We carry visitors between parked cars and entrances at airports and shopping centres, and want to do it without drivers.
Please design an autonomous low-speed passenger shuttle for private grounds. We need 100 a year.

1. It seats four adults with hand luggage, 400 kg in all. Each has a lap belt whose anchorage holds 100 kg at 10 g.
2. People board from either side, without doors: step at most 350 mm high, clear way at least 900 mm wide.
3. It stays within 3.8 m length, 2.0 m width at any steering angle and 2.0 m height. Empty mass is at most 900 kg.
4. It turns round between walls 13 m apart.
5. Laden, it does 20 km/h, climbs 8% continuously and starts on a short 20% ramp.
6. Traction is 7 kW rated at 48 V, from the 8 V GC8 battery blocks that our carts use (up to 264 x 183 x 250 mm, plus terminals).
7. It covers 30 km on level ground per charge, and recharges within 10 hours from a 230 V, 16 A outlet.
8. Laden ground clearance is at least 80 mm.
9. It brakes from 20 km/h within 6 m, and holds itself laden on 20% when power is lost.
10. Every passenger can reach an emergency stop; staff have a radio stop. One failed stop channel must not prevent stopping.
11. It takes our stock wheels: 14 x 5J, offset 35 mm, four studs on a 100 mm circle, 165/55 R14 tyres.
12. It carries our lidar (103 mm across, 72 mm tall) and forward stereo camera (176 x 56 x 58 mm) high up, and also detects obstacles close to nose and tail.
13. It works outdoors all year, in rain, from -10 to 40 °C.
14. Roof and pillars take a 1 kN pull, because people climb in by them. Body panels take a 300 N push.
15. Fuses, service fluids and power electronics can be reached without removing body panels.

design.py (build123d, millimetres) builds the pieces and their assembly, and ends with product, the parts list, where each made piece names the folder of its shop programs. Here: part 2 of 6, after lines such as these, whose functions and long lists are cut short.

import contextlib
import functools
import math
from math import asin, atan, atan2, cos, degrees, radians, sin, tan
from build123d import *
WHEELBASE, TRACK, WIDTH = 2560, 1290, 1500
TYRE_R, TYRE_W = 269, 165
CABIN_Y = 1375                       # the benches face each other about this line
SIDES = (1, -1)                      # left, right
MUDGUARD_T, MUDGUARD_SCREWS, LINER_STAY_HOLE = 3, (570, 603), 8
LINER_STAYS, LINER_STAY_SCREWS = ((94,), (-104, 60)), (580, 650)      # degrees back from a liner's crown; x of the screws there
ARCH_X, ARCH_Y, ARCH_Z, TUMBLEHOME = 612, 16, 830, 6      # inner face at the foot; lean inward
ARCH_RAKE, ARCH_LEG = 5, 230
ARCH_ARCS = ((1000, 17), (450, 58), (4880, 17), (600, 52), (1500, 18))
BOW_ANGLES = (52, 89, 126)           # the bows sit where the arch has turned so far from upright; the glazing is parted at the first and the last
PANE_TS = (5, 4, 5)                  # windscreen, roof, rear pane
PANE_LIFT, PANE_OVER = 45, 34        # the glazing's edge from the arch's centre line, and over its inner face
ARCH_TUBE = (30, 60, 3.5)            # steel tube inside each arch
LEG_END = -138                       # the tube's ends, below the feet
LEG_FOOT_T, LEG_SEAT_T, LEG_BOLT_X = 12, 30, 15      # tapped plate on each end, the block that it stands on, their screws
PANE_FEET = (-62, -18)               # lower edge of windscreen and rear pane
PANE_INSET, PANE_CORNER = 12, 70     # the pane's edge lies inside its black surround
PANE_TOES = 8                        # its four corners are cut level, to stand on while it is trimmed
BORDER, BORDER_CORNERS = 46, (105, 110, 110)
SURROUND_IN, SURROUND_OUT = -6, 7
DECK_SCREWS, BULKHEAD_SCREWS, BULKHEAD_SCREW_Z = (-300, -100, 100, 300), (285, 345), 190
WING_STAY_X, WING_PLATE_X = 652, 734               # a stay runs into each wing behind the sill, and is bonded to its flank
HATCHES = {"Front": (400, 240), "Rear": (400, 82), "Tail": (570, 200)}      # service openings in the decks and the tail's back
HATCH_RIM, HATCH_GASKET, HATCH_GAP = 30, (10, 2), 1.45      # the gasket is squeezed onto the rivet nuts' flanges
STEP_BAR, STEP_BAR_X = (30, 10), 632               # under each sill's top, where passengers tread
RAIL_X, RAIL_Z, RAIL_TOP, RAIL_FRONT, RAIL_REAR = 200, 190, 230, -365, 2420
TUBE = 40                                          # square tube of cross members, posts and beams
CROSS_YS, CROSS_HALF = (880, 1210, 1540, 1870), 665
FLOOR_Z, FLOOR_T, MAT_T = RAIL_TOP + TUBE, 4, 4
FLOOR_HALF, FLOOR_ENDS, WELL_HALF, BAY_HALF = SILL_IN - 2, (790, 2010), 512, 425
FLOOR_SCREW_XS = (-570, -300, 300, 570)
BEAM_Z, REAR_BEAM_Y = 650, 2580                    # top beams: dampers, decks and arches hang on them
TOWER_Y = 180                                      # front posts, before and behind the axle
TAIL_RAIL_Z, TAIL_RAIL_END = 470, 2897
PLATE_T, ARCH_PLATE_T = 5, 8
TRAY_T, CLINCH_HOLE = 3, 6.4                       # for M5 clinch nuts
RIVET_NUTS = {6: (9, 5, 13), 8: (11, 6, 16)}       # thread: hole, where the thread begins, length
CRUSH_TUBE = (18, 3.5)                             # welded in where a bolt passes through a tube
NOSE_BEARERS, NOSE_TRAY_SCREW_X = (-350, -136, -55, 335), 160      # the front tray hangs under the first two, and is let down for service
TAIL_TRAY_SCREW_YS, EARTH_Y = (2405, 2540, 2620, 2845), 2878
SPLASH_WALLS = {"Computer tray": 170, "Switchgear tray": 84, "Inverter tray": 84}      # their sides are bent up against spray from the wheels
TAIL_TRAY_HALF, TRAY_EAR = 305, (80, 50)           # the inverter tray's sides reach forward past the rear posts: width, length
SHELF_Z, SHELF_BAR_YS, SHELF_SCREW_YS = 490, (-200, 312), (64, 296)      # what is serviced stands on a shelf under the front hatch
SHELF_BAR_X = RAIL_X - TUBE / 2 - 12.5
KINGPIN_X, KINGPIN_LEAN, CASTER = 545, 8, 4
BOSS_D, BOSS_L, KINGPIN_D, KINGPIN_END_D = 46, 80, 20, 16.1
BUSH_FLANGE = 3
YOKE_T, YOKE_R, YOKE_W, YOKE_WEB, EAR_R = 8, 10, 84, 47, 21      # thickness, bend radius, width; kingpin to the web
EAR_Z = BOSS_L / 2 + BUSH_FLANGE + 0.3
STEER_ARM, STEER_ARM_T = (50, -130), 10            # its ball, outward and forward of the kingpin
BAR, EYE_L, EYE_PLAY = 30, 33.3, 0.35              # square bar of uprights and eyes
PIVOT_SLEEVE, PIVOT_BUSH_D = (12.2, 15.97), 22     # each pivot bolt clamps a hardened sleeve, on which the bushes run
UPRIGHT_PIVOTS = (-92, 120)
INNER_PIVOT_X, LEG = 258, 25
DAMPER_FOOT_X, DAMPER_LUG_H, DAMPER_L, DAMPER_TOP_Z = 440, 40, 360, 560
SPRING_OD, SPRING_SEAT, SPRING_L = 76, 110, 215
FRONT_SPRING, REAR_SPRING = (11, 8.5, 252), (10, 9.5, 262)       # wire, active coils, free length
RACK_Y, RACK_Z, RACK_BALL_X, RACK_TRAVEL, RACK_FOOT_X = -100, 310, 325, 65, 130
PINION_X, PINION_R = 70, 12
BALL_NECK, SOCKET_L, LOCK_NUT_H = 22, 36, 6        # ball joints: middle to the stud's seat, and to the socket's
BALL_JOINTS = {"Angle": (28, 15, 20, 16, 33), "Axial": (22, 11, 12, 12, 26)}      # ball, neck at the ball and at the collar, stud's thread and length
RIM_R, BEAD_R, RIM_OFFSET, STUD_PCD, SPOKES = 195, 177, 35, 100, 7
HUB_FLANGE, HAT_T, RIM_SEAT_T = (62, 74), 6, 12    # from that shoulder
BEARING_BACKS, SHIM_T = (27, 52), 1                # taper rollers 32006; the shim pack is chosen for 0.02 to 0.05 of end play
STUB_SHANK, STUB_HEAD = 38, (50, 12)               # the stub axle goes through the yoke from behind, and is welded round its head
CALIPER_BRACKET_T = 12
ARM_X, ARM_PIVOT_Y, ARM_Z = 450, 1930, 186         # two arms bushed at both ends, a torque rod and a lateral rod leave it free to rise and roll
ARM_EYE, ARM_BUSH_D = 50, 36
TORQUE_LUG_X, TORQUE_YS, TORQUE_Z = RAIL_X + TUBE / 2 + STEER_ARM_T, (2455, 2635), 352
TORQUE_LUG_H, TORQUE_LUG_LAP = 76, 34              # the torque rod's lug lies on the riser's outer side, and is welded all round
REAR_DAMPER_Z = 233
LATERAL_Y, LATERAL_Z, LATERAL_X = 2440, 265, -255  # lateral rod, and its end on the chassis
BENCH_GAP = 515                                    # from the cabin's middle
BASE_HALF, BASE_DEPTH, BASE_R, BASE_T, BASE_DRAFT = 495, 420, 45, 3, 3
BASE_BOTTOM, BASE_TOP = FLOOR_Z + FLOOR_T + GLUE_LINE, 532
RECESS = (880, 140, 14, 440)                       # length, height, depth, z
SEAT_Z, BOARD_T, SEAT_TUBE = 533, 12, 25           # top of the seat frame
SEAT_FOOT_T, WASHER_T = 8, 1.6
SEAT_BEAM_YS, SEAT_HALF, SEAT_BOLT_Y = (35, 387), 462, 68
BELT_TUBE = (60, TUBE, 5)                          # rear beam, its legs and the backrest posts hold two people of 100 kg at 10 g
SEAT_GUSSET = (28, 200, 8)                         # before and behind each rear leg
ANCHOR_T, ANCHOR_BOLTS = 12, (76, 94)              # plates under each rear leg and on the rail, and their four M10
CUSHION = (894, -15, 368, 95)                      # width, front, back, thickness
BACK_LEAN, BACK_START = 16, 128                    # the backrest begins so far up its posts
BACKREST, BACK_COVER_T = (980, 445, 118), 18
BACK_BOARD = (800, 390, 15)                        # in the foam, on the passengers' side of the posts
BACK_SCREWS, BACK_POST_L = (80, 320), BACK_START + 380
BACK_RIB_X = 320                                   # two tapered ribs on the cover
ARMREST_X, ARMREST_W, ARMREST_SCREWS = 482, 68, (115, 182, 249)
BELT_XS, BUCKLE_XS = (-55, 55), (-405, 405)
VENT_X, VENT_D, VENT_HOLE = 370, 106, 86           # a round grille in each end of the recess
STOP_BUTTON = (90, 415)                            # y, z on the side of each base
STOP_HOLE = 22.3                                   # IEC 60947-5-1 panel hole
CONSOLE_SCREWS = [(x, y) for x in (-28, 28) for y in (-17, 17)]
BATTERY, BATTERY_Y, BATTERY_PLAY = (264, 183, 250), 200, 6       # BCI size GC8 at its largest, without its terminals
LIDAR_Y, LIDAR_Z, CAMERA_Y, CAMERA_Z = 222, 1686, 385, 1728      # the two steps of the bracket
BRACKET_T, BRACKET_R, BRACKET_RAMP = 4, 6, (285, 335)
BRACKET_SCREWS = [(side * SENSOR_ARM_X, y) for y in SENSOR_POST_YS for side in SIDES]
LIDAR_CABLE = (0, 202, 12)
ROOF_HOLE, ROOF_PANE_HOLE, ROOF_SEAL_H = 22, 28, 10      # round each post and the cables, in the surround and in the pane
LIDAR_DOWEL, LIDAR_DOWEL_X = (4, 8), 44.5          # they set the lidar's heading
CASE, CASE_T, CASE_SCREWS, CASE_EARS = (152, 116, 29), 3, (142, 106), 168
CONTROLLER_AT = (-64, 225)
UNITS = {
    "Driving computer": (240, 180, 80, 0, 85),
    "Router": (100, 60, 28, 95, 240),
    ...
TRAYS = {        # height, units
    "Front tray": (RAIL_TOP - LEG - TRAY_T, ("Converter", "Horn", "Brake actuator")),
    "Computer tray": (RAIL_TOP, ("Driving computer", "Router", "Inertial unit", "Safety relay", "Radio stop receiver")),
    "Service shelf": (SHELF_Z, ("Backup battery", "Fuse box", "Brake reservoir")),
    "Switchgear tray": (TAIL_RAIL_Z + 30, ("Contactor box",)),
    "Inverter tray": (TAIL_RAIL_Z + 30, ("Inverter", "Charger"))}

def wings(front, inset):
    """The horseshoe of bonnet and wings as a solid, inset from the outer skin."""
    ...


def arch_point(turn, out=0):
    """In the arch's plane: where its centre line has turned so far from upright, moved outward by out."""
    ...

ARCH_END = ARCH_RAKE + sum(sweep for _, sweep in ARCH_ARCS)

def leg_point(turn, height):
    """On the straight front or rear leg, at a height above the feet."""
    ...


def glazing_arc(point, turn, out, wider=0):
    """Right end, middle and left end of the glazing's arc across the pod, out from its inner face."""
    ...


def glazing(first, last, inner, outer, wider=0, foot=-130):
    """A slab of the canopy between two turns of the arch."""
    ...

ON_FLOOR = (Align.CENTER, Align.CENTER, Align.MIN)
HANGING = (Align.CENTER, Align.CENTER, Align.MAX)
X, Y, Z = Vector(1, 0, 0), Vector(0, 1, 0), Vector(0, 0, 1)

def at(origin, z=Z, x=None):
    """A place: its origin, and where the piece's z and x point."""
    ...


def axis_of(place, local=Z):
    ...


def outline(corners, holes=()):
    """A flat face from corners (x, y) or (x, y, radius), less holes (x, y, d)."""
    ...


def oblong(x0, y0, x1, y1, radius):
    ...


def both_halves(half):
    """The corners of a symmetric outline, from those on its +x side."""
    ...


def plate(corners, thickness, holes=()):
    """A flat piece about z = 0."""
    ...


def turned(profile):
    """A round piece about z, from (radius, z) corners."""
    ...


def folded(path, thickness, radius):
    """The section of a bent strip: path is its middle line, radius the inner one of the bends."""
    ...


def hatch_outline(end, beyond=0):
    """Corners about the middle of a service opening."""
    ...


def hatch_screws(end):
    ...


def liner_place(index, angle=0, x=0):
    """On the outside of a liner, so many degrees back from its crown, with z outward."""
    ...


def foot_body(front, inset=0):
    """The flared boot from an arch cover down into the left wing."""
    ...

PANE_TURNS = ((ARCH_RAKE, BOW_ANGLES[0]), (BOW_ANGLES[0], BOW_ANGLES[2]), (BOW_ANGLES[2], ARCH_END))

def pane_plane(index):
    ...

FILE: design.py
def pane_outline(index, inset, corner):
    """In the pane's plane: four arcs that lie inset from the edge of its surround."""
    first, last = PANE_TURNS[index]
    ends = []
    for turn, way, radius in ((first, 1, ARCH_ARCS[1 if index < 2 else 3][0]), (last, -1, ARCH_ARCS[1 if index < 1 else 3][0])):
        if turn in (ARCH_RAKE, ARCH_END):
            ends.append(glazing_arc(leg_point(turn, PANE_FEET[turn == ARCH_END] + (inset - PANE_INSET) * 0.7), turn, 0, -inset))
        else:
            turn += way * degrees(inset / (radius + PANE_LIFT))
            ends.append(glazing_arc(arch_point(turn), turn, 0, -inset))
    half_way = (14, 88, 155)[index]
    middle = glazing_arc(arch_point(half_way), half_way, 0, -inset)
    a, m, b = ([tuple(pane_plane(index).to_local_coords(p))[:2] for p in arc] for arc in (ends[0], middle, ends[1]))
    with BuildSketch(mode=Mode.PRIVATE) as sketch:
        with BuildLine():
            for arc in (a, (a[2], m[2], b[2]), b[::-1], (b[0], m[0], a[0])):
                ThreePointArc(*arc)
        make_face()
        fillet(sketch.vertices(), corner)
    return sketch.sketch


@functools.cache
def roof_holes():
    """For the cables, then for the four posts: half way through the roof, with z along the pull of its mould."""
    up, skin = pane_plane(1).z_dir, glazing(BOW_ANGLES[0], 84, 0, 1)
    return [at(max((hit for hit, _ in skin.find_intersection_points(Axis((x, y, 0), Z))), key=lambda hit: hit.Z), up) for x, y in (LIDAR_CABLE[:2], *BRACKET_SCREWS)]


@functools.cache
def pane(index):
    with BuildPart() as part:
        extrude(pane_outline(index, PANE_INSET, PANE_CORNER), 2 * WHEELBASE, both=True)
        add(pane_plane(index).to_local_coords(glazing(*PANE_TURNS[index], 0, PANE_TS[index], 10)), mode=Mode.INTERSECT)
        split(bisect_by=Plane.XY.offset(round(part.part.bounding_box().min.Z) + PANE_TOES))
        if index == 1:
            with Locations(*(pane_plane(index).location.inverse() * place for place in roof_holes())):
                Hole(ROOF_PANE_HOLE / 2, 20)
    return part.part


def make_windscreen():
    return pane(0)


def make_roof_pane():
    return pane(1)


def make_rear_pane():
    return pane(2)


def window(index):
    """In the pane's plane: the prism that its surround leaves clear."""
    with BuildSketch(mode=Mode.PRIVATE) as clear:
        add(pane_outline(index, BORDER, BORDER_CORNERS[index]))
        if index == 1:
            add(outline(oblong(-130, 0, 130, 485, 40)), mode=Mode.SUBTRACT)      # bed of the sensor plinth
    return extrude(clear.sketch, 2 * WHEELBASE, both=True, mode=Mode.PRIVATE)


@functools.cache
def border(index):
    """In the pane's plane: the room that a surround takes, with the pane's edge in it."""
    cuts = [pane_plane(index) * window(index)]
    with BuildPart() as part:
        add(glazing(*PANE_TURNS[index], SURROUND_IN, SURROUND_OUT, foot=-130 if index == 0 else -70), clean=False)
        if index != 1:
            cuts += [foot_body(index == 0), foot_body(index == 0).mirror(Plane.YZ), wings(index == 0, 0)]
        else:
            cuts += [place * Cylinder(ROOF_HOLE / 2, 40, mode=Mode.PRIVATE) for place in roof_holes()]
        for cut in cuts:
            add(cut, clean=False, mode=Mode.SUBTRACT)
    return pane_plane(index).location.inverse() * part.solids().sort_by(SortBy.VOLUME)[-1]


def surround(index):
    """The black polyurethane border that is moulded round a pane and bonded to arches and body."""
    whole, glass = border(index), pane(index)
    with BuildPart() as part:
        add(whole, clean=False)
        add(glass, clean=False, mode=Mode.SUBTRACT)
    return part.solids().sort_by(SortBy.VOLUME)[-1]


def make_windscreen_surround():
    return surround(0)


def make_roof_surround():
    return surround(1)


def make_rear_surround():
    return surround(2)


# ======== Geometry of the running gear (left side)

KNUCKLE = Pos(KINGPIN_X, 0, TYRE_R) * Rot(-CASTER, 0, 0)           # x along the stub axle
KINGPIN = KNUCKLE * Rot(0, -KINGPIN_LEAN, 0)                       # z up the kingpin
UPRIGHT_LEAN = atan(tan(radians(KINGPIN_LEAN)) / cos(radians(CASTER)))
UPRIGHT_UP = Vector(-sin(UPRIGHT_LEAN), 0, cos(UPRIGHT_LEAN))
UPRIGHT_MID = KNUCKLE.position - Y.cross(UPRIGHT_UP) * (BOSS_D + BAR) / 2
LOWER_PIVOT, UPPER_PIVOT = (UPRIGHT_MID + UPRIGHT_UP * up for up in UPRIGHT_PIVOTS)
OUTER_EYE_Y = BAR / 2 + BUSH_FLANGE + EYE_PLAY + EYE_L / 2
STEER_BALL = (KINGPIN * Pos(*STEER_ARM, EAR_Z + YOKE_T - BALL_NECK)).position
RACK_BALL = Vector(RACK_BALL_X, RACK_Y, RACK_Z)
PINION_Y = RACK_Y - PINION_R - 8
LATERAL_BALLS = (Vector(LATERAL_X, LATERAL_Y, LATERAL_Z), Vector(ARM_X - 80, LATERAL_Y, LATERAL_Z))
TORQUE_BALLS = tuple(Vector(TORQUE_LUG_X + BALL_NECK, y, TORQUE_Z) for y in TORQUE_YS)
FRONT_DAMPER_FOOT = Vector(DAMPER_FOOT_X, 0, LOWER_PIVOT.Z + LEG / 2 + DAMPER_LUG_H)
FRONT_DAMPER_TOP = Vector(DAMPER_FOOT_X - (DAMPER_L ** 2 - (DAMPER_TOP_Z - FRONT_DAMPER_FOOT.Z) ** 2) ** 0.5, 0, DAMPER_TOP_Z)
REAR_DAMPER_TOP = Vector(ARM_X, REAR_BEAM_Y, BEAM_Z - TUBE / 2 - DAMPER_LUG_H)
REAR_DAMPER_FOOT = Vector(ARM_X, REAR_BEAM_Y + (DAMPER_L ** 2 - (REAR_DAMPER_TOP.Z - REAR_DAMPER_Z) ** 2) ** 0.5, REAR_DAMPER_Z)
CALIPER_BOLTS = ((88, -38), (88, 38))              # rearward and up from the stub axle
CALIPER_TOP, HOSE_TAB_H = 54, 24                   # the caliper bracket's upper edge; from a hose tab's foot to its hole
CALIPER_PORT, PORT_DEPTH = (102, 58, 29), 12       # M10 x 1 in a boss at each end: the upper one takes the hose, the lower one a plug
BANJO, BANJO_TURN, BANJO_RING_T = (18, 10, 56), 15, 1      # eye, height, reach of its ferrule; degrees forward of straight inboard
FRONT_HOSE_DIP = 30                                # a front hose leaves so far downward from behind its post, so its slack bows clear of the coil-over
FRONT_HOSE_SAG = ((365, 157, 228), (393, 122, 230))      # its lowest stretch, which has no clip: it hangs free from union to banjo, 430 long
OVER_PIVOTS = (RAIL_X + TUBE / 2 + 5, 415)         # x and z of its pipe beside that post
HOSE_TABS = {                                      # z toward the hose
    "chassis": at((RAIL_X + 32, TOWER_Y + TUBE / 2 + PLATE_T + HOSE_TAB_H, 315), X.rotate(Axis.Y, FRONT_HOSE_DIP), -Z),
    "riser": at((-RAIL_X - 12, RAIL_REAR + HOSE_TAB_H, 400), -X, Z)}
POST_TABS = [at((side * (RAIL_X - TUBE / 2 - HOSE_TAB_H), -TOWER_Y - 5, z), -Y, Z * side)
             for side, z in ((1, 345), (-1, 345), (1, 390))]      # where the actuator's hoses meet the pipes: left front, right front, rear
AXLE_TEE = Vector(-340, WHEELBASE - 10, TYRE_R + 50)      # where the rear hose meets the axle's pipes
MOTOR_BOLTS = [tuple(place.position)[:2] for place in PolarLocations(88, 5, -120, 300)]
BRAKE_D, BRAKE_PCD = 190, 170
BATTERY_ANGLE, BATTERY_TIE, BATTERY_STAY = (40, 4, 2 * WELL_HALF - 14), (16, 10), (25, 10)      # the angles' ends carry the floor beside the benches
BATTERY_PITCH = BATTERY[0] + BATTERY_PLAY + BATTERY_TIE[0]


def leg_angle(pivot):
    return degrees(atan2(TOWER_Y - OUTER_EYE_Y, pivot.X - INNER_PIVOT_X - BAR))


def tie_length(pivot, x):
    """Between the legs of a wishbone."""
    angle = radians(leg_angle(pivot))
    return 2 * (TOWER_Y - (x - INNER_PIVOT_X - BAR / 2) * tan(angle) - LEG / 2 / cos(angle))


UPPER_TIE_X = 454
BEAM_HALF = ARCH_X + (ARCH_Z - BEAM_Z) * tan(radians(TUMBLEHOME)) - ARCH_PLATE_T / cos(radians(TUMBLEHOME))

# ======== Sawn pieces
# Each lies along x about its middle. Section: (width in y, height in z, wall); wall 0 is solid bar.
# A hole is (x, face it is drilled from, diameter, kind): "clear", "tap" and "ream" go right through; "wall" goes through one wall, for a rivet nut or to vent a weld;
# "nipple" is tapped into a bore, for a grease nipple.
NUT_HOLE = RIVET_NUTS[6][0]
RAIL_MID, TAIL_RAIL_MID = (RAIL_FRONT + RAIL_REAR) / 2, (RAIL_REAR - TUBE + 3 + TAIL_RAIL_END) / 2
SQUARE, HEAVY_SQUARE, SMALL_SQUARE = (TUBE, TUBE, 2), (TUBE, TUBE, 3), (LEG, LEG, 3)
SHELF_BAR_MID, RAIL_SIDE = sum(SHELF_BAR_YS) / 2, RAIL_X + TUBE / 2
OUTRIGGERS = {"Bulkhead outrigger": (RAIL_SIDE, 365, BULKHEAD_SCREWS), "Liner bar": (560, WING_PLATE_X, LINER_STAY_SCREWS), "Tail stay": (RAIL_SIDE, 665, LINER_STAY_SCREWS)}      # from x, to x, screws
WING_STAYS = {"Front wing stay": (CROSS_YS[0] - TUBE / 2, liner_place(0, LINER_STAYS[0][0]) * Pos(0, 0, LEG)),      # from y, to the back of a liner bar
              "Rear wing stay": (CROSS_YS[-1] + TUBE / 2, liner_place(1, LINER_STAYS[1][0]) * Pos(0, 0, LEG))}


def wing_stay(name):
    start, bar = WING_STAYS[name]
    slope = axis_of(bar).Z / abs(axis_of(bar).Y)
    return SMALL_SQUARE, abs(bar.position.Y - start) + (RAIL_TOP + LEG / 2 - bar.position.Z) * slope, (0, degrees(atan(slope))), [(0, -Y, 5, "wall")]


SAWN = {    # section, length, mitres, holes
    "Main rail": ((TUBE, 80, 4), RAIL_REAR - RAIL_FRONT, (0, 0), [(CABIN_Y + way * (BENCH_GAP + SEAT_BOLT_Y) - RAIL_MID, Z, RIVET_NUTS[8][0], "wall") for way in SIDES]),
    "Cross member": (HEAVY_SQUARE, 2 * CROSS_HALF, (0, 0), [(x, Z, NUT_HOLE, "wall") for x in FLOOR_SCREW_XS]),
    "Sill rail": ((60, 30, 2), CROSS_YS[-1] - CROSS_YS[0] + 140, (0, 0), []),
    "Step bar": ((*STEP_BAR, 0), CROSS_YS[-1] - CROSS_YS[0] + 140, (0, 0), []),
    "Floor edge bar": (SMALL_SQUARE, CROSS_YS[1] - CROSS_YS[0] - TUBE, (0, 0), [(0, -Z, 5, "wall")]),
    "Front floor bracket": (SMALL_SQUARE, CROSS_YS[0] - TUBE / 2 - FLOOR_ENDS[0] - 5, (0, 0), []),
    "Rear floor bracket": (SMALL_SQUARE, FLOOR_ENDS[1] - CROSS_YS[-1] - TUBE / 2 - 5, (0, 0), []),
    **{name: wing_stay(name) for name in WING_STAYS},
    **{name: (SMALL_SQUARE, x1 - x0, (0, 0), [(x - (x0 + x1) / 2, Z, NUT_HOLE, "wall") for x in screws]) for name, (x0, x1, screws) in OUTRIGGERS.items()},
    "Shelf bar": (SMALL_SQUARE, SHELF_BAR_YS[1] - SHELF_BAR_YS[0], (0, 0), [(y - SHELF_BAR_MID, Z, NUT_HOLE, "wall") for y in SHELF_SCREW_YS]),
    "Bumper beam": (SQUARE, 560, (0, 0), []),
    "Rack member": (HEAVY_SQUARE, 2 * RAIL_X + 20, (0, 0), [(side * RACK_FOOT_X, Z, CRUSH_TUBE[0], "clear") for side in SIDES]),
    "Tray bearer": (SMALL_SQUARE, 2 * RAIL_X - TUBE, (0, 0), [(side * NOSE_TRAY_SCREW_X, Z, NUT_HOLE, "wall") for side in SIDES]),
    "Front post": (HEAVY_SQUARE, BEAM_Z - 1.5 * TUBE - RAIL_TOP, (0, 0), [(120, Y, 5, "wall")]),
    "Tower cap": (HEAVY_SQUARE, 2 * TOWER_Y + TUBE + 20, (0, 0), []),
    "Top beam": (HEAVY_SQUARE, 2 * BEAM_HALF, (TUMBLEHOME, -TUMBLEHOME), [*((x, Y, NUT_HOLE, "wall") for x in DECK_SCREWS), *((side * x, -Y, NUT_HOLE, "wall") for side in SIDES for x in MUDGUARD_SCREWS)]),
    "Riser": ((TUBE, TUBE, 4), TAIL_RAIL_Z - 30 - RAIL_TOP, (0, 0), [(0, Y, 5, "wall")]),
    "Tail rail": ((TUBE, 60, 3), 2 * (TAIL_RAIL_END - TAIL_RAIL_MID), (0, 0), [(y - TAIL_RAIL_MID, Z, NUT_HOLE, "wall") for y in (*TAIL_TRAY_SCREW_YS, EARTH_Y)]),
    "Rear post": (HEAVY_SQUARE, BEAM_Z - 1.5 * TUBE - TAIL_RAIL_Z - 30, (0, 0), [(0, Y, 5, "wall")]),
    "Beam doubler": (HEAVY_SQUARE, 2 * (ARM_X - 85), (0, 0), []),
    "Leg foot": ((ARCH_TUBE[0], LEG_FOOT_T, 0), ARCH_TUBE[1], (0, 0), [(side * LEG_BOLT_X, Z, 10, "tap") for side in SIDES]),
    "Leg seat": ((TUBE, LEG_SEAT_T, 0), ARCH_TUBE[1], (0, 0), [(side * LEG_BOLT_X, Z, 11, "clear") for side in SIDES]),
    "Battery tie": ((*BATTERY_TIE, 0), BATTERY[1] + BATTERY_PLAY, (0, 0), [(0, Z, 8, "tap")]),
    "Battery clamp": ((*BATTERY_STAY, 0), 2 * BATTERY_PITCH + 120, (0, 0), [(side * BATTERY_PITCH / 2, Z, 9, "clear") for side in SIDES]),
    "Inner eye": ((BAR, BAR, 0), EYE_L, (0, 0), [(EYE_L / 2, X, PIVOT_BUSH_D, "ream"), (0, Z, 6, "nipple")]),
    "Outer eye": ((BAR, BAR, 0), EYE_L, (0, 0), [(EYE_L / 2, X, 12.3, "clear")]),
    "Lower leg": (SMALL_SQUARE, (TOWER_Y - OUTER_EYE_Y) / sin(radians(leg_angle(LOWER_PIVOT))), (leg_angle(LOWER_PIVOT),) * 2, [(0, Z, 5, "clear")]),
    "Upper leg": (SMALL_SQUARE, (TOWER_Y - OUTER_EYE_Y) / sin(radians(leg_angle(UPPER_PIVOT))), (leg_angle(UPPER_PIVOT),) * 2, [(0, Z, 5, "clear")]),
    "Lower tie": (SMALL_SQUARE, tie_length(LOWER_PIVOT, DAMPER_FOOT_X), (leg_angle(LOWER_PIVOT), -leg_angle(LOWER_PIVOT)), [(0, Z, 5, "clear")]),
    "Upper tie": (SMALL_SQUARE, tie_length(UPPER_PIVOT, UPPER_TIE_X), (leg_angle(UPPER_PIVOT), -leg_angle(UPPER_PIVOT)), [(0, Z, 5, "clear")]),
    "Upright": ((BAR, BAR, 0), UPRIGHT_PIVOTS[1] - UPRIGHT_PIVOTS[0] + 40, (0, 0),
                [(up - sum(UPRIGHT_PIVOTS) / 2, *hole) for hole in ((Z, PIVOT_BUSH_D, "ream"), (Y, 6, "nipple")) for up in UPRIGHT_PIVOTS]),
    "Trailing arm": ((BAR, TUBE, 3), WHEELBASE - ARM_PIVOT_Y - ARM_EYE, (0, 0), [(0, -Z, 5, "wall")]),
    "Arm eye": ((ARM_EYE, ARM_EYE, 0), BAR, (0, 0), [(BAR / 2, X, ARM_BUSH_D, "ream")]),
    "Seat foot": ((TUBE, SEAT_FOOT_T, 0), 70, (0, 0), [(18, Z, 9, "clear")]),
    "Seat leg": (SMALL_SQUARE, SEAT_Z - SEAT_TUBE - RAIL_TOP - SEAT_FOOT_T, (0, 0), [(0, Y, 5, "wall")]),
    "Seat front beam": (SMALL_SQUARE, 2 * SEAT_HALF, (0, 0), []),
    "Seat rear leg": (BELT_TUBE, SEAT_Z - TUBE - RAIL_TOP - 2 * ANCHOR_T, (0, 0), [(0, Y, 5, "wall")]),
    "Seat rear beam": (BELT_TUBE, 2 * SEAT_HALF, (0, 0), [(x, Z, CRUSH_TUBE[0], "clear") for x in BELT_XS + BUCKLE_XS]),
    "Seat side bar": (SMALL_SQUARE, SEAT_BEAM_YS[1] - SEAT_BEAM_YS[0] - (SEAT_TUBE + BELT_TUBE[0]) / 2, (0, 0), [(x, Z, NUT_HOLE, "wall") for x in (-120, 120)]),
    "Backrest post": (BELT_TUBE, BACK_POST_L, (BACK_LEAN, 0), [(BACK_START + up - BACK_POST_L / 2, -Y, NUT_HOLE, "wall") for up in BACK_SCREWS])}


def sawn_holes(name):
    """(mouth, direction out of the piece, diameter, depth, kind) of each hole."""
    (width, height, wall), length, _, holes = SAWN[name]
    for x, face, d, kind in holes:
        through = abs(face.dot(Vector(length, width, height)))
        yield Vector(x, face.Y * width / 2, face.Z * height / 2), face, d, {"wall": wall + 1, "nipple": through / 3}.get(kind, through + 1), kind


def sawn(name):
    (width, height, wall), length, mitres, _ = SAWN[name]
    with BuildPart() as part:
        with BuildSketch(Plane.YZ):
            if wall:
                RectangleRounded(width, height, wall)
                Rectangle(width - 2 * wall, height - 2 * wall, mode=Mode.SUBTRACT)
            else:
                Rectangle(width, height)
        extrude(amount=length / 2 + width, both=True)
        for end, mitre in zip((-1, 1), mitres):
            split(bisect_by=Plane((end * length / 2, 0, 0), z_dir=Vector(1, -tan(radians(mitre)), 0) * -end))
        for mouth, face, d, depth, _ in sawn_holes(name):
            with Locations(at(mouth, face)):
                Cylinder(d / 2, depth, align=HANGING, mode=Mode.SUBTRACT)
    return part.part


def make_main_rail():
    return sawn("Main rail")


def make_cross_member():
    return sawn("Cross member")


def make_sill_rail():
    return sawn("Sill rail")


def make_step_bar():
    return sawn("Step bar")


def make_floor_edge_bar():
    return sawn("Floor edge bar")


def make_front_floor_bracket():
    return sawn("Front floor bracket")


def make_rear_floor_bracket():
    return sawn("Rear floor bracket")


def make_front_wing_stay():
    return sawn("Front wing stay")


def make_rear_wing_stay():
    return sawn("Rear wing stay")


def make_bulkhead_outrigger():
    return sawn("Bulkhead outrigger")


def make_liner_bar():
    return sawn("Liner bar")


def make_tail_stay():
    return sawn("Tail stay")


def make_shelf_bar():
    return sawn("Shelf bar")


def make_bumper_beam():
    return sawn("Bumper beam")


def make_rack_member():
    return sawn("Rack member")


def make_tray_bearer():
    return sawn("Tray bearer")


def make_front_post():
    return sawn("Front post")


def make_tower_cap():
    return sawn("Tower cap")


def make_top_beam():
    return sawn("Top beam")


def make_riser():
    return sawn("Riser")


def make_tail_rail():
    return sawn("Tail rail")


def make_rear_post():
    return sawn("Rear post")


def make_beam_doubler():
    return sawn("Beam doubler")


def make_leg_foot():
    return sawn("Leg foot")


def make_leg_seat():
    return sawn("Leg seat")


def make_battery_tie():
    return sawn("Battery tie")


def make_battery_clamp():
    return sawn("Battery clamp")


def make_inner_eye():
    return sawn("Inner eye")


def make_outer_eye():
    return sawn("Outer eye")


def make_lower_leg():
    return sawn("Lower leg")


def make_upper_leg():
    return sawn("Upper leg")


def make_lower_tie():
    return sawn("Lower tie")


def make_upper_tie():
    return sawn("Upper tie")


def make_upright():
    return sawn("Upright")


def make_trailing_arm():
    return sawn("Trailing arm")


def make_arm_eye():
    return sawn("Arm eye")


def make_seat_foot():
    return sawn("Seat foot")


def make_seat_leg():
    return sawn("Seat leg")


def make_seat_rear_leg():
    return sawn("Seat rear leg")


def make_seat_front_beam():
    return sawn("Seat front beam")


def make_seat_rear_beam():
    return sawn("Seat rear beam")


def make_seat_side_bar():
    return sawn("Seat side bar")


def make_backrest_post():
    return sawn("Backrest post")


def make_battery_angle():
    size, wall, length = BATTERY_ANGLE
    with BuildPart() as angle:
        extrude(Plane.YZ * outline([(0, 0), (size, 0), (size, wall), (wall, wall), (wall, size), (0, size)]), length / 2, both=True)
    return angle.part


ROD_AF, ROD_THREAD = 19, (26, 34)    # hexagon bar; M12 thread and tap hole at each end
ROD_LENGTHS = {name: (a - b).length - 2 * (SOCKET_L + LOCK_NUT_H) for name, (a, b) in (("Tie rod", (STEER_BALL, RACK_BALL)), ("Lateral rod", LATERAL_BALLS), ("Torque rod", TORQUE_BALLS))}


def link_rod(name):
    with BuildPart() as rod:
        with BuildSketch(Plane.YZ):
            RegularPolygon(ROD_AF / 2, 6, major_radius=False)
        extrude(amount=ROD_LENGTHS[name] / 2, both=True)
        with Locations(*(at(X * (end * ROD_LENGTHS[name] / 2), X * end) for end in SIDES)):
            Cylinder(6, ROD_THREAD[0], align=HANGING, mode=Mode.SUBTRACT)
            Cylinder(10.2 / 2, ROD_THREAD[1], align=HANGING, mode=Mode.SUBTRACT)
    return rod.part


def make_tie_rod():
    return link_rod("Tie rod")


def make_lateral_rod():
    return link_rod("Lateral rod")


def make_torque_rod():
    return link_rod("Torque rod")


# ======== Flat pieces: corners, thickness, cut holes, drilled holes

def unit_screws(name):
    length, width, *_ = UNITS[name]
    return [(side * (length / 2 + 9), y) for side in SIDES for y in ((-width / 2 + 15, width / 2 - 15) if width > 100 or name == "Brake actuator" else (0,))]


def tray_nuts(piece):
    spots = [(UNITS[name][3] + x, UNITS[name][4] + y) for name in TRAYS[piece][1] for x, y in unit_screws(name)]
    spots += [(CONTROLLER_AT[0] + side * CASE_EARS / 2, CONTROLLER_AT[1]) for side in SIDES if piece == "Service shelf"]
    return [(x, y, CLINCH_HOLE) for x, y in spots]


def tray(piece, half, screw_x, y0, y1):
    return {piece: (oblong(-half, y0 - 14, half, y1 + 14, 10), TRAY_T, [(side * screw_x, y, 7.5) for side in SIDES for y in (y0, y1)], tray_nuts(piece))}


def arch_plate(front):
    """In the arch's plane: closes the end of a top beam, carries the leg's seat and guides the leg onto it."""
    beam, top = (0 if front else REAR_BEAM_Y), leg_point(ARCH_RAKE if front else ARCH_END, LEG_END + 15)
    bottom = (BEAM_Z - ARCH_Z) / cos(radians(TUMBLEHOME)) - 22
    return [(beam - 40, bottom, 5), (beam + 40, bottom, 5), (top.X + 28, top.Y, 10), (top.X - 28, top.Y, 10)], ARCH_PLATE_T, [], []


BAY_YS = (CABIN_Y - BENCH_GAP - 12, CABIN_Y + BENCH_GAP + 12)      # the floor is open under the benches
BACK_POST_X, SEAT_BAR_X, SEAT_BAR_Y = RAIL_X, SEAT_HALF - 25, SEAT_BEAM_YS[0] + (SEAT_TUBE + SAWN["Seat side bar"][1]) / 2
ANCHOR, ANCHOR_SPOTS = oblong(-52, -61, 52, 61, 10), [tuple(place.position)[:2] for place in GridLocations(*ANCHOR_BOLTS, 2, 2)]
SEAT_BOARD_BACK = CUSHION[2] - 2
POST_NOTCH = [(BACK_POST_X + side * (TUBE / 2 + 8), SEAT_BOARD_BACK - depth, 5) for side, depth in ((1, 0), (1, 18), (-1, 18), (-1, 0))]      # round a backrest post and its weld
STUD_HOLE = BALL_JOINTS["Angle"][3] + 0.2
FLAT = {
    "Pivot plate": ([(RAIL_X - 12, RAIL_TOP + 8), (RAIL_X + 20, RAIL_TOP + 8), (RAIL_X + 20, LOWER_PIVOT.Z - 20), (INNER_PIVOT_X + 17, LOWER_PIVOT.Z - 20, 16),
                     (INNER_PIVOT_X + 17, UPPER_PIVOT.Z + 20, 16), (RAIL_X - 12, UPPER_PIVOT.Z + 20)], PLATE_T, [(INNER_PIVOT_X, p.Z, 12.4) for p in (LOWER_PIVOT, UPPER_PIVOT)], []),
    "Damper hanger": ([(-20, -20, 16), *((BEAM_Z + 14 - DAMPER_TOP_Z, y, 3) for y in (-20, 20)), (-20, 20, 16)], PLATE_T, [(0, 0, 12.4)], []),
    "Damper lug": ([(-12, -DAMPER_LUG_H), (12, -DAMPER_LUG_H), (22, 19, 14), (-22, 19, 14)], PLATE_T, [(0, 0, 12.4)], []),
    "Arm bracket": ([(CROSS_YS[-1] - 18, RAIL_TOP), (ARM_PIVOT_Y - 20, ARM_Z - 24, 20), (ARM_PIVOT_Y + 24, ARM_Z - 24, 20), (ARM_PIVOT_Y + 24, ARM_Z + 20, 20),
                     (CROSS_YS[-1] + 20, FLOOR_Z - 5), (CROSS_YS[-1] + 20, RAIL_TOP)], PLATE_T, [(ARM_PIVOT_Y, ARM_Z, 12.4)], []),
    "Riser gusset": ([(RAIL_REAR - 60, RAIL_TOP - 60, 5), (RAIL_REAR - 5, RAIL_TOP - 60, 5), (RAIL_REAR - 5, 350, 40), (RAIL_REAR + 140, TAIL_RAIL_Z - 20, 5), (RAIL_REAR + 140, TAIL_RAIL_Z + 20, 5),
                      (RAIL_REAR - 35, TAIL_RAIL_Z + 20, 5)], PLATE_T, [], []),
    "Lateral rod lug": ([(-20, -22, 14), (35, -26), (35, 26), (-20, 22, 14)], STEER_ARM_T, [], [(0, 0, STUD_HOLE)]),
    "Torque rod lug": (both_halves([(22, -20, 14), (TORQUE_LUG_H / 2, TORQUE_YS[0] - RAIL_REAR, 10), (TORQUE_LUG_H / 2, TORQUE_YS[0] - RAIL_REAR + TORQUE_LUG_LAP, 5)]),
                       STEER_ARM_T, [], [(0, 0, STUD_HOLE)]),
    "Hose tab": ([(-14, -HOSE_TAB_H), (14, -HOSE_TAB_H), (14, 15, 10), (-14, 15, 10)], TRAY_T, [(0, 0, 16.2)], []),
    "Wing plate": (oblong(-45, -22, 45, 22, 6), TRAY_T, [], []),
    "Wing pad": (oblong(-44, -20, 44, 20, 6), 8, [], []),
    "Seat anchor": (ANCHOR, ANCHOR_T, [], [(*spot, 10) for spot in ANCHOR_SPOTS]),
    "Seat shoe": (ANCHOR, ANCHOR_T, [], [(*spot, 11) for spot in ANCHOR_SPOTS]),
    "Seat gusset": ([(0, 0), (SEAT_GUSSET[0], 0), (SEAT_GUSSET[0], 20), (SEAT_GUSSET[2], SEAT_GUSSET[1]), (0, SEAT_GUSSET[1])], SEAT_GUSSET[2], [], []),
    "Console plate": (oblong(-38, -25, 38, 25, 5), PLATE_T, [], [(*spot, 5) for spot in CONSOLE_SCREWS]),
    "Front arch plate": arch_plate(True),
    "Rear arch plate": arch_plate(False),
    "Steering arm": ([(-18, 18, 17), (-18, -6, 17), (4, -44, 60), (STEER_ARM[0] - 29, STEER_ARM[1] - 17, 18), (STEER_ARM[0] + 18, STEER_ARM[1] - 17, 14), (56, -30, 60), (34, 18, 8)],
                     STEER_ARM_T, [(0, 0, KINGPIN_D + 0.4)], [(*STEER_ARM, STUD_HOLE)]),
    "Caliper bracket": ([(YOKE_W / 2, -34), (72, -CALIPER_TOP, 15), (104, -CALIPER_TOP, 14), (104, CALIPER_TOP, 14), (YOKE_W / 2, CALIPER_TOP, 3)],
                        CALIPER_BRACKET_T, [], [(*p, 10.5) for p in CALIPER_BOLTS]),
    "Floor": (both_halves([(BAY_HALF, BAY_YS[0], 10), (BAY_HALF, 500, 10), (WELL_HALF, 500, 10), (WELL_HALF, FLOOR_ENDS[0], 10), (FLOOR_HALF, FLOOR_ENDS[0], 10),
                           (FLOOR_HALF, FLOOR_ENDS[1], 10), (WELL_HALF, FLOOR_ENDS[1], 10), (WELL_HALF, 2250, 10), (BAY_HALF, 2250, 10), (BAY_HALF, BAY_YS[1], 10)]),
              FLOOR_T, [(x, y, 7.5) for x in FLOOR_SCREW_XS for y in CROSS_YS], []),
    "Floor mat": (both_halves([(505, CABIN_Y - BENCH_GAP + 2, 30), (505, FLOOR_ENDS[0], 10), (FLOOR_HALF, FLOOR_ENDS[0], 10), (FLOOR_HALF, FLOOR_ENDS[1], 10),
                               (505, FLOOR_ENDS[1], 10), (505, CABIN_Y + BENCH_GAP - 2, 30)]), MAT_T, [(x, y, 12) for x in FLOOR_SCREW_XS for y in CROSS_YS], []),
    **tray("Front tray", 176, NOSE_TRAY_SCREW_X, *NOSE_BEARERS[:2]),
    **tray("Computer tray", 176, NOSE_TRAY_SCREW_X, *NOSE_BEARERS[2:]),
    **tray("Service shelf", 178, SHELF_BAR_X, *SHELF_SCREW_YS),
    **tray("Switchgear tray", TAIL_TRAY_HALF, RAIL_X, *TAIL_TRAY_SCREW_YS[:2]),
    **tray("Inverter tray", TAIL_TRAY_HALF, RAIL_X, *TAIL_TRAY_SCREW_YS[2:]),
    "Bumper pad": (oblong(-60, -15, 60, 15, 5), 20, [], []),
    "Seat board": (both_halves([(ARMREST_X + 32, -4, 45), (ARMREST_X + 32, SEAT_BOARD_BACK, 45), *POST_NOTCH]), BOARD_T,
                   [(side * SEAT_BAR_X, SEAT_BAR_Y + y, 7) for side in SIDES for y in (-120, 120)] + [(side * ARMREST_X, y, 7) for side in SIDES for y in ARMREST_SCREWS], []),
    "Backrest board": (oblong(-BACK_BOARD[0] / 2, 5, BACK_BOARD[0] / 2, 5 + BACK_BOARD[1], 20), BACK_BOARD[2], [(side * BACK_POST_X, up, 7) for side in SIDES for up in BACK_SCREWS], []),
    **{end + " hatch": (hatch_outline(end, HATCH_RIM), TRAY_T, [(*spot, 7.5) for spot in hatch_screws(end)], []) for end in HATCHES},
    "Kick pad": (oblong(-312, -50, 312, 50, 6), 5, [], [])}


def flat(name):
    corners, thickness, cut, drilled = FLAT[name]
    return plate(corners, thickness, [*cut, *drilled])


def make_pivot_plate():
    return flat("Pivot plate")


def make_damper_hanger():
    return flat("Damper hanger")


def make_damper_lug():
    return flat("Damper lug")


def make_arm_bracket():
    return flat("Arm bracket")


def make_riser_gusset():
    return flat("Riser gusset")


def make_lateral_rod_lug():
    return flat("Lateral rod lug")


def make_torque_rod_lug():
    return flat("Torque rod lug")


def make_hose_tab():
    return flat("Hose tab")


def make_wing_plate():
    return flat("Wing plate")


def make_wing_pad():
    return flat("Wing pad")


def make_seat_anchor():
    return flat("Seat anchor")


def make_seat_shoe():
    return flat("Seat shoe")


def make_seat_gusset():
    return flat("Seat gusset")


def make_console_plate():
    return flat("Console plate")


def make_front_arch_plate():
    return flat("Front arch plate")


def make_rear_arch_plate():
    return flat("Rear arch plate")


def make_steering_arm():
    return flat("Steering arm")


def make_caliper_bracket():
    return flat("Caliper bracket")


def make_floor():
    return flat("Floor")


def make_floor_mat():
    return flat("Floor mat")


def make_front_tray():
    return flat("Front tray")


def tub_path(name):
    half = FLAT[name][0][1][0]
    return both_halves([(half, SPLASH_WALLS[name]), (half, 0)])[::-1]

def tub_outline(name, half):
    """From above, for a sheet that is twice half wide."""
    front, back = (FLAT[name][0][k][1] for k in (0, 2))
    inner, ear = TAIL_TRAY_HALF - TRAY_EAR[0], front - TRAY_EAR[1]
    return both_halves([*([(inner, front, 5), (inner, ear, 5), (half, ear)] if name == "Inverter tray" else [(half, front)]), (half, back)])


def tub(name):
    _, thickness, cut, drilled = FLAT[name]
    with BuildPart() as part:
        extrude(Plane.XZ * folded(tub_path(name), thickness, 2 * thickness), 2 * WHEELBASE, both=True)
        extrude(outline(tub_outline(name, WIDTH / 2), cut + drilled), 2 * SPLASH_WALLS[name], both=True, mode=Mode.INTERSECT)
    return part.part


def make_computer_tray():
    return tub("Computer tray")


def make_service_shelf():
    return flat("Service shelf")


def make_switchgear_tray():
    return tub("Switchgear tray")


def make_inverter_tray():
    return tub("Inverter tray")


def make_bumper_pad():
    return flat("Bumper pad")


def make_seat_board():
    return flat("Seat board")


def make_backrest_board():
    return flat("Backrest board")


def make_front_hatch():
    return flat("Front hatch")


def make_rear_hatch():
    return flat("Rear hatch")


def make_tail_hatch():
    return flat("Tail hatch")


def hatch_gasket(end):
    width, thickness = HATCH_GASKET
    with BuildPart() as gasket:
        extrude(outline(hatch_outline(end, 2 + width)), thickness / 2, both=True)
        extrude(outline(hatch_outline(end, 2)), thickness, both=True, mode=Mode.SUBTRACT)
    return gasket.part


def make_front_hatch_gasket():
    return hatch_gasket("Front")


def make_rear_hatch_gasket():
    return hatch_gasket("Rear")


def make_tail_hatch_gasket():
    return hatch_gasket("Tail")


def make_kick_pad():
    return flat("Kick pad")


# ======== Knuckles and hubs

def yoke_path():
    """Middle line of the yoke in the knuckle's x and z: upper ear, web, lower ear."""
    lean, web = radians(KINGPIN_LEAN), YOKE_WEB + YOKE_T / 2
    pins = [Vector(-sin(lean), cos(lean)) * (way * (EAR_Z + YOKE_T / 2)) for way in SIDES]
    tips = [pin - Vector(cos(lean), sin(lean)) * EAR_R for pin in pins]
    corners = [Vector(web, pin.Y + (web - pin.X) * tan(lean)) for pin in pins]
    return [(p.X, p.Y) for p in (tips[0], *corners, tips[1])]


EAR = ((-EAR_R, 11, 16), (20, YOKE_W / 2))         # half of an ear's outline from the kingpin: along, across, corner radius
STUB_HOLE = STUB_SHANK + 0.1


def make_knuckle_yoke():
    with BuildPart() as yoke:
        extrude(Plane.XZ * folded(yoke_path(), YOKE_T, YOKE_R), YOKE_W, both=True)
        half = [*EAR, (100, YOKE_W / 2)]
        ears = outline([*half, *((c[0], -c[1], *c[2:]) for c in half[::-1])], [(0, 0, KINGPIN_END_D)])
        extrude(Rot(0, -KINGPIN_LEAN, 0) * ears, 100, both=True, mode=Mode.INTERSECT)
        with Locations(at((YOKE_WEB, 0, 0), X)):
            Cylinder(STUB_HOLE / 2, 3 * YOKE_T, mode=Mode.SUBTRACT)
        with Locations(Rot(0, -KINGPIN_LEAN, 0)):
            Cylinder(KINGPIN_D / 2, BOSS_L, align=ON_FLOOR, mode=Mode.SUBTRACT)
    return yoke.part


RIB_X, RIB_Y = 22, (YOKE_W - YOKE_T) / 2      # the two ribs inside the yoke: their free edge from the kingpin, and their middles


def make_knuckle_rib():
    lean = radians(KINGPIN_LEAN)
    top, bottom = (Vector(cos(lean), sin(lean)) * RIB_X + Vector(-sin(lean), cos(lean)) * (way * (EAR_Z - 0.1)) for way in SIDES)
    corner = lambda tip: (YOKE_WEB, tip.Y + (YOKE_WEB - tip.X) * tan(lean), YOKE_R + 1)
    return plate([(top.X, top.Y), corner(top), corner(bottom), (bottom.X, bottom.Y)], YOKE_T)


KINGPIN_GRIP = 2 * (EAR_Z + YOKE_T) + STEER_ARM_T
KINGPIN_SHOULDER = KINGPIN_GRIP - YOKE_T + 0.4     # the nut clamps the lower ear to it, and the head stands clear, so the ears aren't drawn together
KINGPIN_FLATS = 24
SPACER_ENDS = (BEARING_BACKS[0], BEARING_BACKS[1] - SHIM_T)      # with the shims, between the inner rings
CUP_SEAT_R = 54.95 / 2               # 55 P7, for the bearings' outer rings
STUB_BACK = -YOKE_T - STUB_HEAD[1]
ROUND = {   # (radius, z)
    "Kingpin boss": [(13.5, 0), (BOSS_D / 2 - 1, 0), (BOSS_D / 2, 1), (BOSS_D / 2, BOSS_L - 1), (BOSS_D / 2 - 1, BOSS_L), (13.5, BOSS_L), (13, BOSS_L - 0.5), (13, 0.5)],
    "Kingpin": [(0, -7), (14, -7), (15, -6), (15, 0), (9.98, 0), (9.98, KINGPIN_SHOULDER - 0.3), (9.68, KINGPIN_SHOULDER), (8, KINGPIN_SHOULDER), (8, 110), (6.7, 110), (6.7, 114), (8, 114),
                (8, 137.5), (6.5, 139), (0, 139)],
    **{name: [(r / 2, end * length / 2) for r, end in zip((*PIVOT_SLEEVE, *PIVOT_SLEEVE[::-1]), (-1, -1, 1, 1))]
       for name, length in (("Inner pivot sleeve", TUBE), ("Outer pivot sleeve", 2 * OUTER_EYE_Y - EYE_L))},
    "Stub axle": [(0, STUB_BACK), (STUB_HEAD[0] / 2 - 1, STUB_BACK), (STUB_HEAD[0] / 2, STUB_BACK + 1), (STUB_HEAD[0] / 2, -YOKE_T), (STUB_SHANK / 2, -YOKE_T), (STUB_SHANK / 2, 9.3), (STUB_SHANK / 2 - 0.7, 10),
                  (14.99, 10, 0.9), (14.99, 67), (14, 68), (6.5, 68), (6.5, 72), (8, 72), (8, 96.5), (6.5, 98), (0, 98)],
    "Bearing spacer": [(15.25, SPACER_ENDS[0]), (18, SPACER_ENDS[0]), (18, SPACER_ENDS[1]), (15.25, SPACER_ENDS[1])],
    "Hub": [(28, 2), (33, 2), (34, 3), (34, HUB_FLANGE[0] - 3), (37, HUB_FLANGE[0]), (62, HUB_FLANGE[0]), (63, HUB_FLANGE[0] + 1), (63, HUB_FLANGE[1] - 1), (62, HUB_FLANGE[1]), (30, HUB_FLANGE[1]),
            (30, 85), (29, 86), (28, 86), (CUP_SEAT_R, 85.5), (CUP_SEAT_R, BEARING_BACKS[1]), (24, BEARING_BACKS[1]), (24, BEARING_BACKS[0]), (CUP_SEAT_R, BEARING_BACKS[0]), (CUP_SEAT_R, 2.5)]}


CRUSH_LENGTHS = {"Rack crush tube": TUBE, "Belt crush tube": BELT_TUBE[1]}


def crush_tube(name):
    d, wall = CRUSH_TUBE
    with BuildPart() as tube:
        with BuildSketch(Plane.YZ):
            Circle(d / 2)
            Circle(d / 2 - wall, mode=Mode.SUBTRACT)
        extrude(amount=CRUSH_LENGTHS[name] / 2, both=True)
    return tube.part


def make_rack_crush_tube():
    return crush_tube("Rack crush tube")


def make_belt_crush_tube():
    return crush_tube("Belt crush tube")


def make_inner_pivot_sleeve():
    return turned(ROUND["Inner pivot sleeve"])


def make_outer_pivot_sleeve():
    return turned(ROUND["Outer pivot sleeve"])


NIPPLE_SEAT = at((0, -BOSS_D / 2, BOSS_L / 2), -Y)


def make_kingpin_boss():
    with BuildPart() as boss:
        add(turned(ROUND["Kingpin boss"]))
        with Locations(NIPPLE_SEAT):
            Hole(3, BOSS_D / 2)
    return boss.part


def make_kingpin():
    with BuildPart() as pin:
        add(turned(ROUND["Kingpin"]))
        with GridLocations(0, KINGPIN_FLATS + 10, 1, 2):
            Box(40, 10, 10, align=HANGING, mode=Mode.SUBTRACT)
    return pin.part


def make_stub_axle():
    return turned(ROUND["Stub axle"])


def make_bearing_spacer():
    return turned(ROUND["Bearing spacer"])


def make_hub():
    with BuildPart() as hub:
        add(turned(ROUND["Hub"]))
        with PolarLocations(STUD_PCD / 2, 4):
            Hole(6)
    return hub.part


def coil(wire):
    with BuildPart() as spring:
        Cylinder(SPRING_OD / 2, SPRING_L, align=ON_FLOOR)
        Hole(SPRING_OD / 2 - wire)
    return spring.part


def make_front_spring():
    return coil(FRONT_SPRING[0])


def make_rear_spring():
    return coil(REAR_SPRING[0])


# ======== Benches

def base_body(inset, beyond=0):
    """The bench base as a solid, with the recess in its face."""
    draft, back = radians(BASE_DRAFT), BASE_DEPTH + beyond
    half = lambda y: BASE_HALF - inset + y * tan(draft)
    length, height, depth, z = RECESS
    spread = 2 * inset * tan(radians(22.5))
    with BuildPart(mode=Mode.PRIVATE) as body:
        plan = outline(both_halves([(half(inset), inset, BASE_R - inset), (half(back), back)]))
        extrude(Plane.XY.offset(BASE_BOTTOM - beyond) * plan, BASE_TOP - BASE_BOTTOM + 2 * beyond, dir=Z)
        with BuildSketch(Plane((0, inset, z), x_dir=X, z_dir=Y)):
            SlotOverall(length + spread, height + spread)
        extrude(amount=depth, taper=45, mode=Mode.SUBTRACT)
        fillet(body.faces().sort_by(Axis.Y)[0].inner_wires()[0].edges(), 16 - inset)
    return body.part


STOP_SEAT = at((-BASE_HALF - STOP_BUTTON[0] * tan(radians(BASE_DRAFT)), *STOP_BUTTON), (-1, -tan(radians(BASE_DRAFT)), 0))
VENT_SEATS = [at((side * VENT_X, RECESS[2] - 0.2, RECESS[3]), -Y) for side in SIDES]


def make_bench_base():
    with BuildPart() as base:
        add(base_body(0))
        add(base_body(BASE_T, 10), mode=Mode.SUBTRACT)
        with Locations(STOP_SEAT):
            Cylinder(STOP_HOLE / 2, 20, mode=Mode.SUBTRACT)
        with Locations(*VENT_SEATS):
            Cylinder(VENT_HOLE / 2, 20, mode=Mode.SUBTRACT)
    return base.part


def pillow(corners, height, edge, draft=3):
    """Upholstery: a drafted block with a round top edge."""
    with BuildPart(mode=Mode.PRIVATE) as part:
        extrude(outline(corners), height, taper=draft)
        fillet(part.edges().group_by(Axis.Z)[-1], edge)
    return part.part


def screw_pockets():
    """Under the cushion, for the heads of the seat board's screws"""
    with BuildPart(mode=Mode.PRIVATE) as pockets:
        with Locations(*(hole[:2] for hole in FLAT["Seat board"][2][:4])):
            Cone(11, 9, 6, align=ON_FLOOR)
    return pockets.solids()


def frame_pocket():
    """In the backrest, open downward: for its posts, its board and the heads of their screws"""
    (width, height, _), depth = BACK_BOARD, BELT_TUBE[0] + BACK_BOARD[2]
    with BuildPart(mode=Mode.PRIVATE) as pocket:
        extrude(outline(oblong(-width / 2 - 6, -25, width / 2 + 6, height + 11, 15)), depth, taper=3)
        with Locations(*((x, y, depth) for x, y, _ in FLAT["Backrest board"][2])):
            Cone(11, 9, 6, align=ON_FLOOR)
    return pocket.solids()


def make_cushion():
    width, front, back, thickness = CUSHION
    with BuildPart() as cushion:
        add(pillow(oblong(-width / 2, front, width / 2, back, 45), thickness, 32))
        add(screw_pockets(), mode=Mode.SUBTRACT)
    return cushion.part


def make_backrest():
    """x across, y up the backrest, z toward the passenger."""
    width, height, thickness = BACKREST
    with BuildPart(mode=Mode.PRIVATE) as bolster:
        extrude(Plane.YZ * outline([(30, 40), (height - 20, 40), (225, 225), (115, 225)]), width, both=True)
        extrude(Plane.XZ * outline([(width / 2 - 104, 40), (width / 2 - 5.5, 40), (width / 2 - 12.5, 225), (width / 2 - 76, 225)]), height, both=True, mode=Mode.INTERSECT)
        fillet(bolster.edges().filter_by(lambda edge: edge.center().Z > 41), 28)
    with BuildPart() as backrest:
        add(pillow(oblong(-width / 2, 0, width / 2, height, 80), thickness, 38))
        add([bolster.part, bolster.part.mirror(Plane.YZ)])
        add(frame_pocket(), mode=Mode.SUBTRACT)
    return backrest.part


def make_backrest_cover():
    width, height, _ = BACKREST
    with BuildPart() as cover:
        add(pillow(oblong(-width / 2, 0, width / 2, height, 80), BACK_COVER_T, BACK_COVER_T - 2))
        with Locations((0, 0, BACK_COVER_T)), GridLocations(2 * BACK_RIB_X, 0, 2, 1):
            add(pillow(both_halves([(14, 90, 10), (40, 300, 20)]), 8, 6))
    return cover.part


def make_lumbar_pad():
    return pillow(oblong(-388, 95, 388, 295, 70), 26, 18)


ARMREST_STRIP = (250, 48, 8)         # each armrest is foamed round a hoop of tube, welded to this strip
ARMREST_HOOP = (20, 2, 210, 150, 40)      # tube, wall, and span, height and bend radius of its centre line


def make_armrest_strip():
    with BuildPart() as strip:
        Box(*ARMREST_STRIP)
        with GridLocations(ARMREST_SCREWS[1] - ARMREST_SCREWS[0], 0, len(ARMREST_SCREWS), 1):
            Hole(3)
        with GridLocations(ARMREST_HOOP[2], 0, 2, 1):
            Hole(4)                                                 # vents the hoop
    return strip.part


def armrest_hoop(hollow):
    d, wall, span, height, radius = ARMREST_HOOP
    with BuildPart() as hoop:
        with BuildLine() as centre:
            FilletPolyline((-span / 2, 0), (-span / 2, height), (span / 2, height), (span / 2, 0), radius=radius)
        with BuildSketch(Plane((-span / 2, 0, 0), z_dir=Y)):
            Circle(d / 2)
            if hollow:
                Circle(d / 2 - wall, mode=Mode.SUBTRACT)
        sweep(path=centre.wire())
    return hoop.part


def make_armrest_hoop():
    return armrest_hoop(True)


STRIP_IN_ARMREST = at((ARMREST_SCREWS[1], ARMREST_STRIP[2] / 2, 0), Y, X)
HOOP_IN_ARMREST = Pos(ARMREST_SCREWS[1], ARMREST_STRIP[2])


def armrest_core():
    hoop = HOOP_IN_ARMREST * armrest_hoop(False)
    with BuildPart() as core:
        with Locations(STRIP_IN_ARMREST):
            Box(*ARMREST_STRIP)
        add(hoop)
    return core.part


def make_armrest():
    """A padded loop: x toward the backrest, y up from the seat board."""
    core = armrest_core()
    with BuildPart() as armrest:
        extrude(outline([(10, 2, 24), (325, 2, 20), (325, 185, 40), (-5, 195, 40)]), ARMREST_W / 2, taper=3)
        extrude(outline([(160, 32, 20), (258, 32, 20), (258, 125, 20), (175, 125, 20)]), ARMREST_W / 2, taper=-3, mode=Mode.SUBTRACT)
        fillet(armrest.edges().group_by(Axis.Z)[-1], 12)
        mirror(about=Plane.XY)
        add(core, mode=Mode.SUBTRACT)
    return armrest.part


def belt_strap(hanging):
    """Half of a lap belt, from its anchor over the cushion: it lies there with the buckle, or hangs down with the tongue."""
    _, front, back, thickness = CUSHION
    top, anchor = SEAT_Z + BOARD_T + thickness + 1.2, SEAT_BEAM_YS[1]
    path = [(anchor + 12, SEAT_Z + 1), (back + 2, SEAT_Z + 1), (back + 2, top)] + ([(front - 2, top), (front - 2, 390)] if hanging else [(170, top)])
    with BuildPart() as strap:
        extrude(Plane.YZ * folded(path[1:], 2, 30), 23, both=True)
        with Locations((0, (anchor + 12 + back + 1) / 2, SEAT_Z)):
            Box(46, anchor + 11 - back, 3, align=ON_FLOOR)
        with Locations((0, anchor, SEAT_Z)):
            Cylinder(11.5 / 2, 10, mode=Mode.SUBTRACT)              # takes 7/16-20 UNF; the bolt is M10
        with BuildSketch(Plane((0, front - 1, 365), x_dir=X, z_dir=-Y) if hanging else Plane((0, 140, top - 1))):
            RectangleRounded(54, 80, 10)
            if hanging:
                with Locations((0, -52)):
                    RectangleRounded(26, 44, 6)
                    Rectangle(12, 12, mode=Mode.SUBTRACT)
        extrude(amount=6 if hanging else 24)
    return strap.part


def make_belt_tongue_strap():
    return belt_strap(True)


def make_belt_buckle_strap():
    return belt_strap(False)


# ======== Roof sensors

BRACKET_PATH = [(160, LIDAR_Z - BRACKET_T / 2), (BRACKET_RAMP[0], LIDAR_Z - BRACKET_T / 2), (BRACKET_RAMP[1], CAMERA_Z - BRACKET_T / 2), (448, CAMERA_Z - BRACKET_T / 2)]
BRACKET_HALF = [(64, 160, 14), (64, 346, 4), (122, 346, 8), (122, 426, 8), (96, 448, 10)]      # x, y of its outline from above
CAMERA_SCREW_X, HOOD_SCREW_X, SENSOR_CABLE = 60, 112, (0, 432, 16)
LIDAR_DOWELS = [(side * LIDAR_DOWEL_X, LIDAR_Y, LIDAR_DOWEL[0]) for side in SIDES]
BRACKET_HOLES = [(0, LIDAR_Y, 7), LIDAR_CABLE, SENSOR_CABLE, *((*p, 5.5) for p in BRACKET_SCREWS), *((side * CAMERA_SCREW_X, CAMERA_Y, 5.5) for side in SIDES)]
BRACKET_NUTS = [(side * HOOD_SCREW_X, CAMERA_Y, CLINCH_HOLE) for side in SIDES]


def make_sensor_bracket():
    with BuildPart() as bracket:
        extrude(Plane.YZ * folded(BRACKET_PATH, BRACKET_T, BRACKET_R), 150, both=True)
        extrude(outline(both_halves(BRACKET_HALF), BRACKET_HOLES + BRACKET_NUTS + LIDAR_DOWELS), WHEELBASE, mode=Mode.INTERSECT)
    return bracket.part
